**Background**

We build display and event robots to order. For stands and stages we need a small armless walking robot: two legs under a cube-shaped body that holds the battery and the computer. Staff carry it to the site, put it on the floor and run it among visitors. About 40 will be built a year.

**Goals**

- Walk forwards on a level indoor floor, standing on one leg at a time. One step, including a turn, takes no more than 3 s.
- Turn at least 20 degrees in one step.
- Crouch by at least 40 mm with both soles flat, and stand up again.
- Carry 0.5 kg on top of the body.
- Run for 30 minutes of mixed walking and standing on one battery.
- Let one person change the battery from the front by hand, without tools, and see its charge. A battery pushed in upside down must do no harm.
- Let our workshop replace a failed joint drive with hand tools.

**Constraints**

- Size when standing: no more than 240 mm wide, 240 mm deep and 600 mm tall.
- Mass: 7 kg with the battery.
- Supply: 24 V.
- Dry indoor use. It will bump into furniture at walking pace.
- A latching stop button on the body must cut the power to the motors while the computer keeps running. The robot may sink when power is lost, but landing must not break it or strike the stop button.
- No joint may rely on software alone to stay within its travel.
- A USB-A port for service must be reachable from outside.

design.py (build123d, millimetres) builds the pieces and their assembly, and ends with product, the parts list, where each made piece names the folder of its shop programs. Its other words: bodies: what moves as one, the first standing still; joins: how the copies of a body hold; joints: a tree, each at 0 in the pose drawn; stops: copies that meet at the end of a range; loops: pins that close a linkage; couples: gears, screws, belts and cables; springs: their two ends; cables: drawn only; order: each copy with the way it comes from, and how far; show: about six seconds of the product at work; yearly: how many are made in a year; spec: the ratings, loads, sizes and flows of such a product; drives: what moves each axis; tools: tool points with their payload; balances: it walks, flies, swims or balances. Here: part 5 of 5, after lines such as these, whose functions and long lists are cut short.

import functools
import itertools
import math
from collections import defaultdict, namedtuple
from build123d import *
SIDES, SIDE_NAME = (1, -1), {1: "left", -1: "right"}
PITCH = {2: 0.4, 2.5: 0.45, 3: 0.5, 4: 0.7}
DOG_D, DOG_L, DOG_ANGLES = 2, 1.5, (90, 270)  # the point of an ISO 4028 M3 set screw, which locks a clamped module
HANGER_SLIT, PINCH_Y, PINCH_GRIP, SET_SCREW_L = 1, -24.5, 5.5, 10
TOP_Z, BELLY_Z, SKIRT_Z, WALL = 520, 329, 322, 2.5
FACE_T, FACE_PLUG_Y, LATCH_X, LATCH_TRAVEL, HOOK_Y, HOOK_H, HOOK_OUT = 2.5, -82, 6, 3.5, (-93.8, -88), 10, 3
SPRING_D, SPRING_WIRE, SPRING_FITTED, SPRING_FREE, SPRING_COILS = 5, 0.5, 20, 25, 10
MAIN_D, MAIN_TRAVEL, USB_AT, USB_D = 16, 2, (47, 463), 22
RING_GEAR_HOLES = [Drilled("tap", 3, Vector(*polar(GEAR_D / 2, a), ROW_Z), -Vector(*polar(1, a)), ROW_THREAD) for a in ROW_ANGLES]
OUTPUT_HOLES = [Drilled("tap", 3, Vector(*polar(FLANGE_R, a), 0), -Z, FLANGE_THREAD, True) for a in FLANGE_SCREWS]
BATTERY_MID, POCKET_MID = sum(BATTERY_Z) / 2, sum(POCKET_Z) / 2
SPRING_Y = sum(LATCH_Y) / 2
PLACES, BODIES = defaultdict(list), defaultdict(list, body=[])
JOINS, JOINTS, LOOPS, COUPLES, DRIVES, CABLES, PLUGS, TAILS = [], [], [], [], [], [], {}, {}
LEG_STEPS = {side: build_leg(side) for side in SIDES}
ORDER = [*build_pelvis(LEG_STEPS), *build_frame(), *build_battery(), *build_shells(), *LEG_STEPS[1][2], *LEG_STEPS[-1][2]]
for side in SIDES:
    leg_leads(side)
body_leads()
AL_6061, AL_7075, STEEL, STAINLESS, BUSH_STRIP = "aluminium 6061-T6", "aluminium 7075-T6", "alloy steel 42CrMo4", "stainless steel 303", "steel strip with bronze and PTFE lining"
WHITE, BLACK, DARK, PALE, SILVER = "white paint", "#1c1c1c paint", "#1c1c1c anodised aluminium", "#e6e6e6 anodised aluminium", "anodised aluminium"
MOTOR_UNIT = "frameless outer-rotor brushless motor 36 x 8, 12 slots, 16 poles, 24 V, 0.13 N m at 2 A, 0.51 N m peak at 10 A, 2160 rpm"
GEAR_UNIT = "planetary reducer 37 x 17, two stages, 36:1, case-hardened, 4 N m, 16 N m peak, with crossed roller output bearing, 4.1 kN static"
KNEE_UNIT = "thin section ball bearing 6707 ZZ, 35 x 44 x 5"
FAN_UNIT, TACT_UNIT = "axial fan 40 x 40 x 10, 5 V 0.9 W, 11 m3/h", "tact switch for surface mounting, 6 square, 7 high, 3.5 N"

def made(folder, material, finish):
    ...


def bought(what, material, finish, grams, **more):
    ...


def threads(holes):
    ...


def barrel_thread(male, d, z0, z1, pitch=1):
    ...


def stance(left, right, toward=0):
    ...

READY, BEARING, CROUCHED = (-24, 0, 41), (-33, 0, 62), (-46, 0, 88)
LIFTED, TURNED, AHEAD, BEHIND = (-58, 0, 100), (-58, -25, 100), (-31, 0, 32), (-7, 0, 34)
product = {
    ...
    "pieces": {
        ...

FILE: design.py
        "USB port": bought("USB-A panel socket, M22, with lead", "PA66", "black plastic", 12, threads=[barrel_thread(True, USB_D, -0.5, -14)]),
        "USB port nut": bought("panel nut M22 x 1", "PA66", "black plastic", 1, threads=[barrel_thread(False, USB_D, 0, -3)]),
        "Tact switch": bought(TACT_UNIT, "PA66", "black plastic", 0.25),
        "Tact switch plunger": bought(TACT_UNIT, "PA66", "black plastic", 0.05),
        "Underbody plate": made("underbody_plate", AL_6061, DARK),
        "Pelvis block": made("pelvis_block", AL_6061, DARK),
        "Lead comb": made("lead_comb", "resin", BLACK),
        "Hanger": made("hanger", AL_6061, PALE),
        "Pelvis sleeve": made("pelvis_sleeve", AL_6061, PALE),
        "Tie rod": made("tie_rod", AL_6061, PALE),
        "Hip bracket": made("hip_bracket", AL_7075, PALE),
        "Hip housing left": made("hip_housing_left", AL_6061, DARK),
        "Hip housing right": made("hip_housing_right", AL_6061, DARK),
        "Hip hood left": made("hip_hood_left", "resin", WHITE),
        "Hip hood right": made("hip_hood_right", "resin", WHITE),
        "Well cap": made("well_cap", "resin", BLACK),
        "Hip collar": made("hip_collar", "resin", BLACK),
        "Hip ring": made("hip_ring", AL_6061, WHITE),
        "Hip cap": made("hip_cap", "resin", BLACK),
        "Cap seal": {"bought": "ORING 30x2"},
        "Thigh frame": made("thigh_frame", AL_7075, DARK),
        "Knee plate": made("knee_plate", AL_7075, DARK),
        "Knee bush": bought("wrapped composite bush 8 x 10 x 4", BUSH_STRIP, "tin-plated steel", 0.8),
        "Knee lever": made("knee_lever", STEEL, "blackened steel"),
        "Thigh front cover": made("thigh_front_cover", "resin", WHITE),
        "Thigh rear cover": made("thigh_rear_cover", "resin", WHITE),
        "Knee bearing outer ring": bought(KNEE_UNIT, "bearing steel", "ground steel", 8),
        "Knee bearing inner ring": bought(KNEE_UNIT, "bearing steel", "ground steel", 7),
        "Crank": made("crank", STEEL, "blackened steel"),
        "Knee rod": made("knee_rod", STEEL, "blackened steel"),
        "Ankle rod": made("ankle_rod", STEEL, "blackened steel"),
        "Rod bush": bought("wrapped composite bush 6 x 8 x 4", BUSH_STRIP, "tin-plated steel", 0.6),
        "Rod pin": made("rod_pin", STEEL, "blackened steel"),
        "Shin": made("shin", AL_7075, DARK),
        "Crank guard": made("crank_guard", "ABS", BLACK),
        "Lead keeper": made("lead_keeper", "resin", BLACK),
        "Ankle bush": bought("flanged composite bush 6 x 8 x 8, flange 12", BUSH_STRIP, "tin-plated steel", 1.79),
        "Ankle block": made("ankle_block", AL_7075, PALE),
        "Ankle pin": made("ankle_pin", STEEL, "nickel"),
        "Ankle cap": made("ankle_cap", STAINLESS, "stainless steel"),
        "Heel saddle": made("heel_saddle", AL_6061, DARK),
        "Foot plate": made("foot_plate", AL_7075, DARK),
        "Sole": made("sole", "rubber NR", "black rubber"),
        "Toe cover": made("toe_cover", "ABS", BLACK),
        "Heel cover": made("heel_cover", "ABS", BLACK),
        "Module housing": made("module_housing", AL_7075, DARK),
        "Silver module housing": made("module_housing", AL_7075, SILVER),
        "Stator carrier": made("stator_carrier", AL_6061, "aluminium"),
        "Rotor shaft": made("rotor_shaft", STEEL, "steel"),
        "Module cover": made("module_cover", AL_6061, SILVER),
        "Driver board": made("driver_board", "FR4", "green"),
        "Output bearing rollers": bought(GEAR_UNIT, "bearing steel", "ground steel", 5.5),
        "Ring gear": bought(GEAR_UNIT, "hardened steel", "ground steel", 48, threads=threads(RING_GEAR_HOLES)),
        "Planet carrier": bought(GEAR_UNIT, "hardened steel", "steel", 53, threads=threads(OUTPUT_HOLES)),
        "Sun gear": bought(GEAR_UNIT, "hardened steel", "ground steel", 0.35),
        "Motor stator": bought(MOTOR_UNIT, "laminated silicon steel and copper", "copper", 44),
        "Motor rotor": bought(MOTOR_UNIT, "steel ring with neodymium magnets", "nickel", 16),
        "Rotor bearing outer ring": {"bought": "BEARING 684"},
        "Rotor bearing inner ring": {"bought": "BEARING 684"},
        "Rotor magnet": bought("encoder ring magnet 4 x 10 x 3, eight poles on its face", "neodymium", "nickel", 1.5),
        "Output magnet": bought("encoder ring magnet 1.4 x 3.2 x 1.5, diametric", "neodymium", "nickel", 0.07),
        "Module socket": bought("XT30 (2+2) board socket, keyed, 2 power poles 15 A, 30 A peak, 2 signal poles", "PA66 with gilt contacts", "black plastic", 1.3),
        "Module plug": bought("XT30 (2+2) plug with potted head, keyed, 2 power poles 15 A, 30 A peak, 2 signal poles", "PA66 with gilt contacts", "black plastic", 1.6),
        "Dowel pin": {"bought": "ISO2338 3x6"},
        "Stop pin": {"bought": "ISO2338 4x8"},
        "Large washer M3": bought("large or penny washer ISO7093 M3, 9 x 0.8, zinc steel", "mild steel", "zinc steel", 0.35),
        "Insert M2": {"bought": "INSERT M2x3"},  # both sizes are bonded in
        "Insert M3": {"bought": "INSERT M3x4"},
        "Button screw M3x6": {"bought": "ISO7380 M3x6", "finish": "blackened steel"},
        "Button screw M3x10": {"bought": "ISO7380 M3x10", "finish": "blackened steel"},
        "Button screw M3x16": {"bought": "ISO7380 M3x16", "finish": "blackened steel"},
        "Button screw M4x10": {"bought": "ISO7380 M4x10", "finish": "blackened steel"},
        "Cap screw M2x6": {"bought": "ISO4762 M2x6", "finish": "blackened steel"},
        "Cap screw M2x12": {"bought": "ISO4762 M2x12", "finish": "blackened steel"},
        "Cap screw M2.5x5": {"bought": "ISO4762 M2.5x5", "finish": "blackened steel"},
        "Cap screw M3x8": {"bought": "ISO4762 M3x8", "finish": "blackened steel"},
        "Cap screw M3x10": {"bought": "ISO4762 M3x10", "finish": "blackened steel"},
        "Cap screw M3x12": {"bought": "ISO4762 M3x12", "finish": "blackened steel"},
        "Cap screw M3x16": {"bought": "ISO4762 M3x16", "finish": "blackened steel"},
        "Cap screw M4x12": {"bought": "ISO4762 M4x12", "finish": "blackened steel"},
        "Countersunk screw M2x4": {"bought": "ISO10642 M2x4", "finish": "blackened steel"},
        "Countersunk screw M2x5": {"bought": "ISO10642 M2x5", "finish": "blackened steel"},
        "Countersunk screw M2x8": {"bought": "ISO10642 M2x8", "finish": "blackened steel"},
        "Countersunk screw M3x8": {"bought": "ISO10642 M3x8", "finish": "blackened steel"},
        "Countersunk screw M3x10": {"bought": "ISO10642 M3x10", "finish": "blackened steel"},
        "Countersunk screw M3x12": {"bought": "ISO10642 M3x12", "finish": "blackened steel"},
        "Set screw M3x10": bought("set screw with dog point ISO 4028 M3 x 10", "stainless steel", "stainless steel", 0.4, threads=[barrel_thread(True, 3, 0, DOG_L - SET_SCREW_L, PITCH[3])]),
        "Stainless cap screw M3x12": {"bought": "ISO4762 M3x12", "finish": "stainless steel"},
        "Stainless countersunk screw M2x5": {"bought": "ISO10642 M2x5", "finish": "stainless steel"},
        "Stainless countersunk screw M3x16": {"bought": "ISO10642 M3x16", "finish": "stainless steel"},
    },
    "bodies": dict(BODIES),
    "joins": JOINS,  # glue on round metal seats is retaining compound; the screws in metal have threadlocker, which is not listed
    "joints": JOINTS,
    "loops": LOOPS,
    "couples": COUPLES,
    "drives": DRIVES,
    "stops": [{"joint": f"{SIDE_NAME[s]} latch", "at": at, "between": [f"Battery latch-{k + 1}", other]} for k, s in enumerate(SIDES) for at, other in ((0, "Battery case-1"), (LATCH_TRAVEL, "Battery face-1"))],
    "springs": [{"copy": "Latch spring-1", "from": ["right latch", [-SPRING_FITTED / 2, SPRING_Y, POCKET_MID]], "to": ["left latch", [SPRING_FITTED / 2, SPRING_Y, POCKET_MID]]}],
    "balances": True,
    "tools": [{"on": "Top cover-1", "at": [0, 0, TOP_Z], "payload_kg": 0.5}],

    # Rails: 24 V 20 A (60 A peak) from the pack, through the blade socket and a 14 AWG pair, to the power board and its 30 A fuse.
    # 5 V 5 A from the power board's converter, which the main switch starts; it has its own 5 A time-lag fuse, a diode and a reservoir, and runs on down to 8 V: processor board,
    #   and from it by USB the bus board, the inertial unit and the rear port, from its header fan, display and button board, and from its amplifier the speaker.
    # Motor 24 V: through a 30 A relay whose coil current passes the stop button's first contact and the bus board's watchdog; the bus board reads the second contact.
    #   MOSFETs behind the relay only soften the start. Each leg has a 15 A fuse and one chain of flat lead (two cores of 16 AWG, one twisted pair), which is looped through
    #   the plugs (15 A, 30 A peak) of hip pitch, hip roll, thigh yaw, knee, ankle pitch and ankle roll in turn.
    #   the controller holds each leg to 25 A for half a second. Its own driver board feeds the stator's three pins and reads both encoder magnets; there are no brakes.
    # CAN FD 5 Mbit/s: one pair a leg from the bus board, which joins the chain at the hip pitch plug.
    "cables": CABLES,
    "order": ORDER,
    "show": [
        {"light": True, "seconds": 0.3},
        {"move": stance(READY, READY), "seconds": 0.6},
        {"move": stance(READY, BEARING, -1), "seconds": 0.7},
        {"move": stance(LIFTED, BEARING, -1), "seconds": 0.5},
        {"move": stance(TURNED, BEARING, -1), "seconds": 0.4},
        {"move": stance(AHEAD, BEARING, -1), "seconds": 0.6},
        {"move": stance(BEARING, BEHIND, 1), "seconds": 1},
        {"move": stance(BEARING, LIFTED, 1), "seconds": 0.5},
        {"move": stance(BEARING, TURNED, 1), "seconds": 0.4},
        {"move": stance(BEARING, READY, 1), "seconds": 0.6},
        {"move": stance(CROUCHED, CROUCHED), "seconds": 0.8},
        {"move": stance(READY, READY), "seconds": 0.6},
    ],
    "spec": {"size": [None, None, TOP_Z], "grams": 7000, "volts": 24},
}
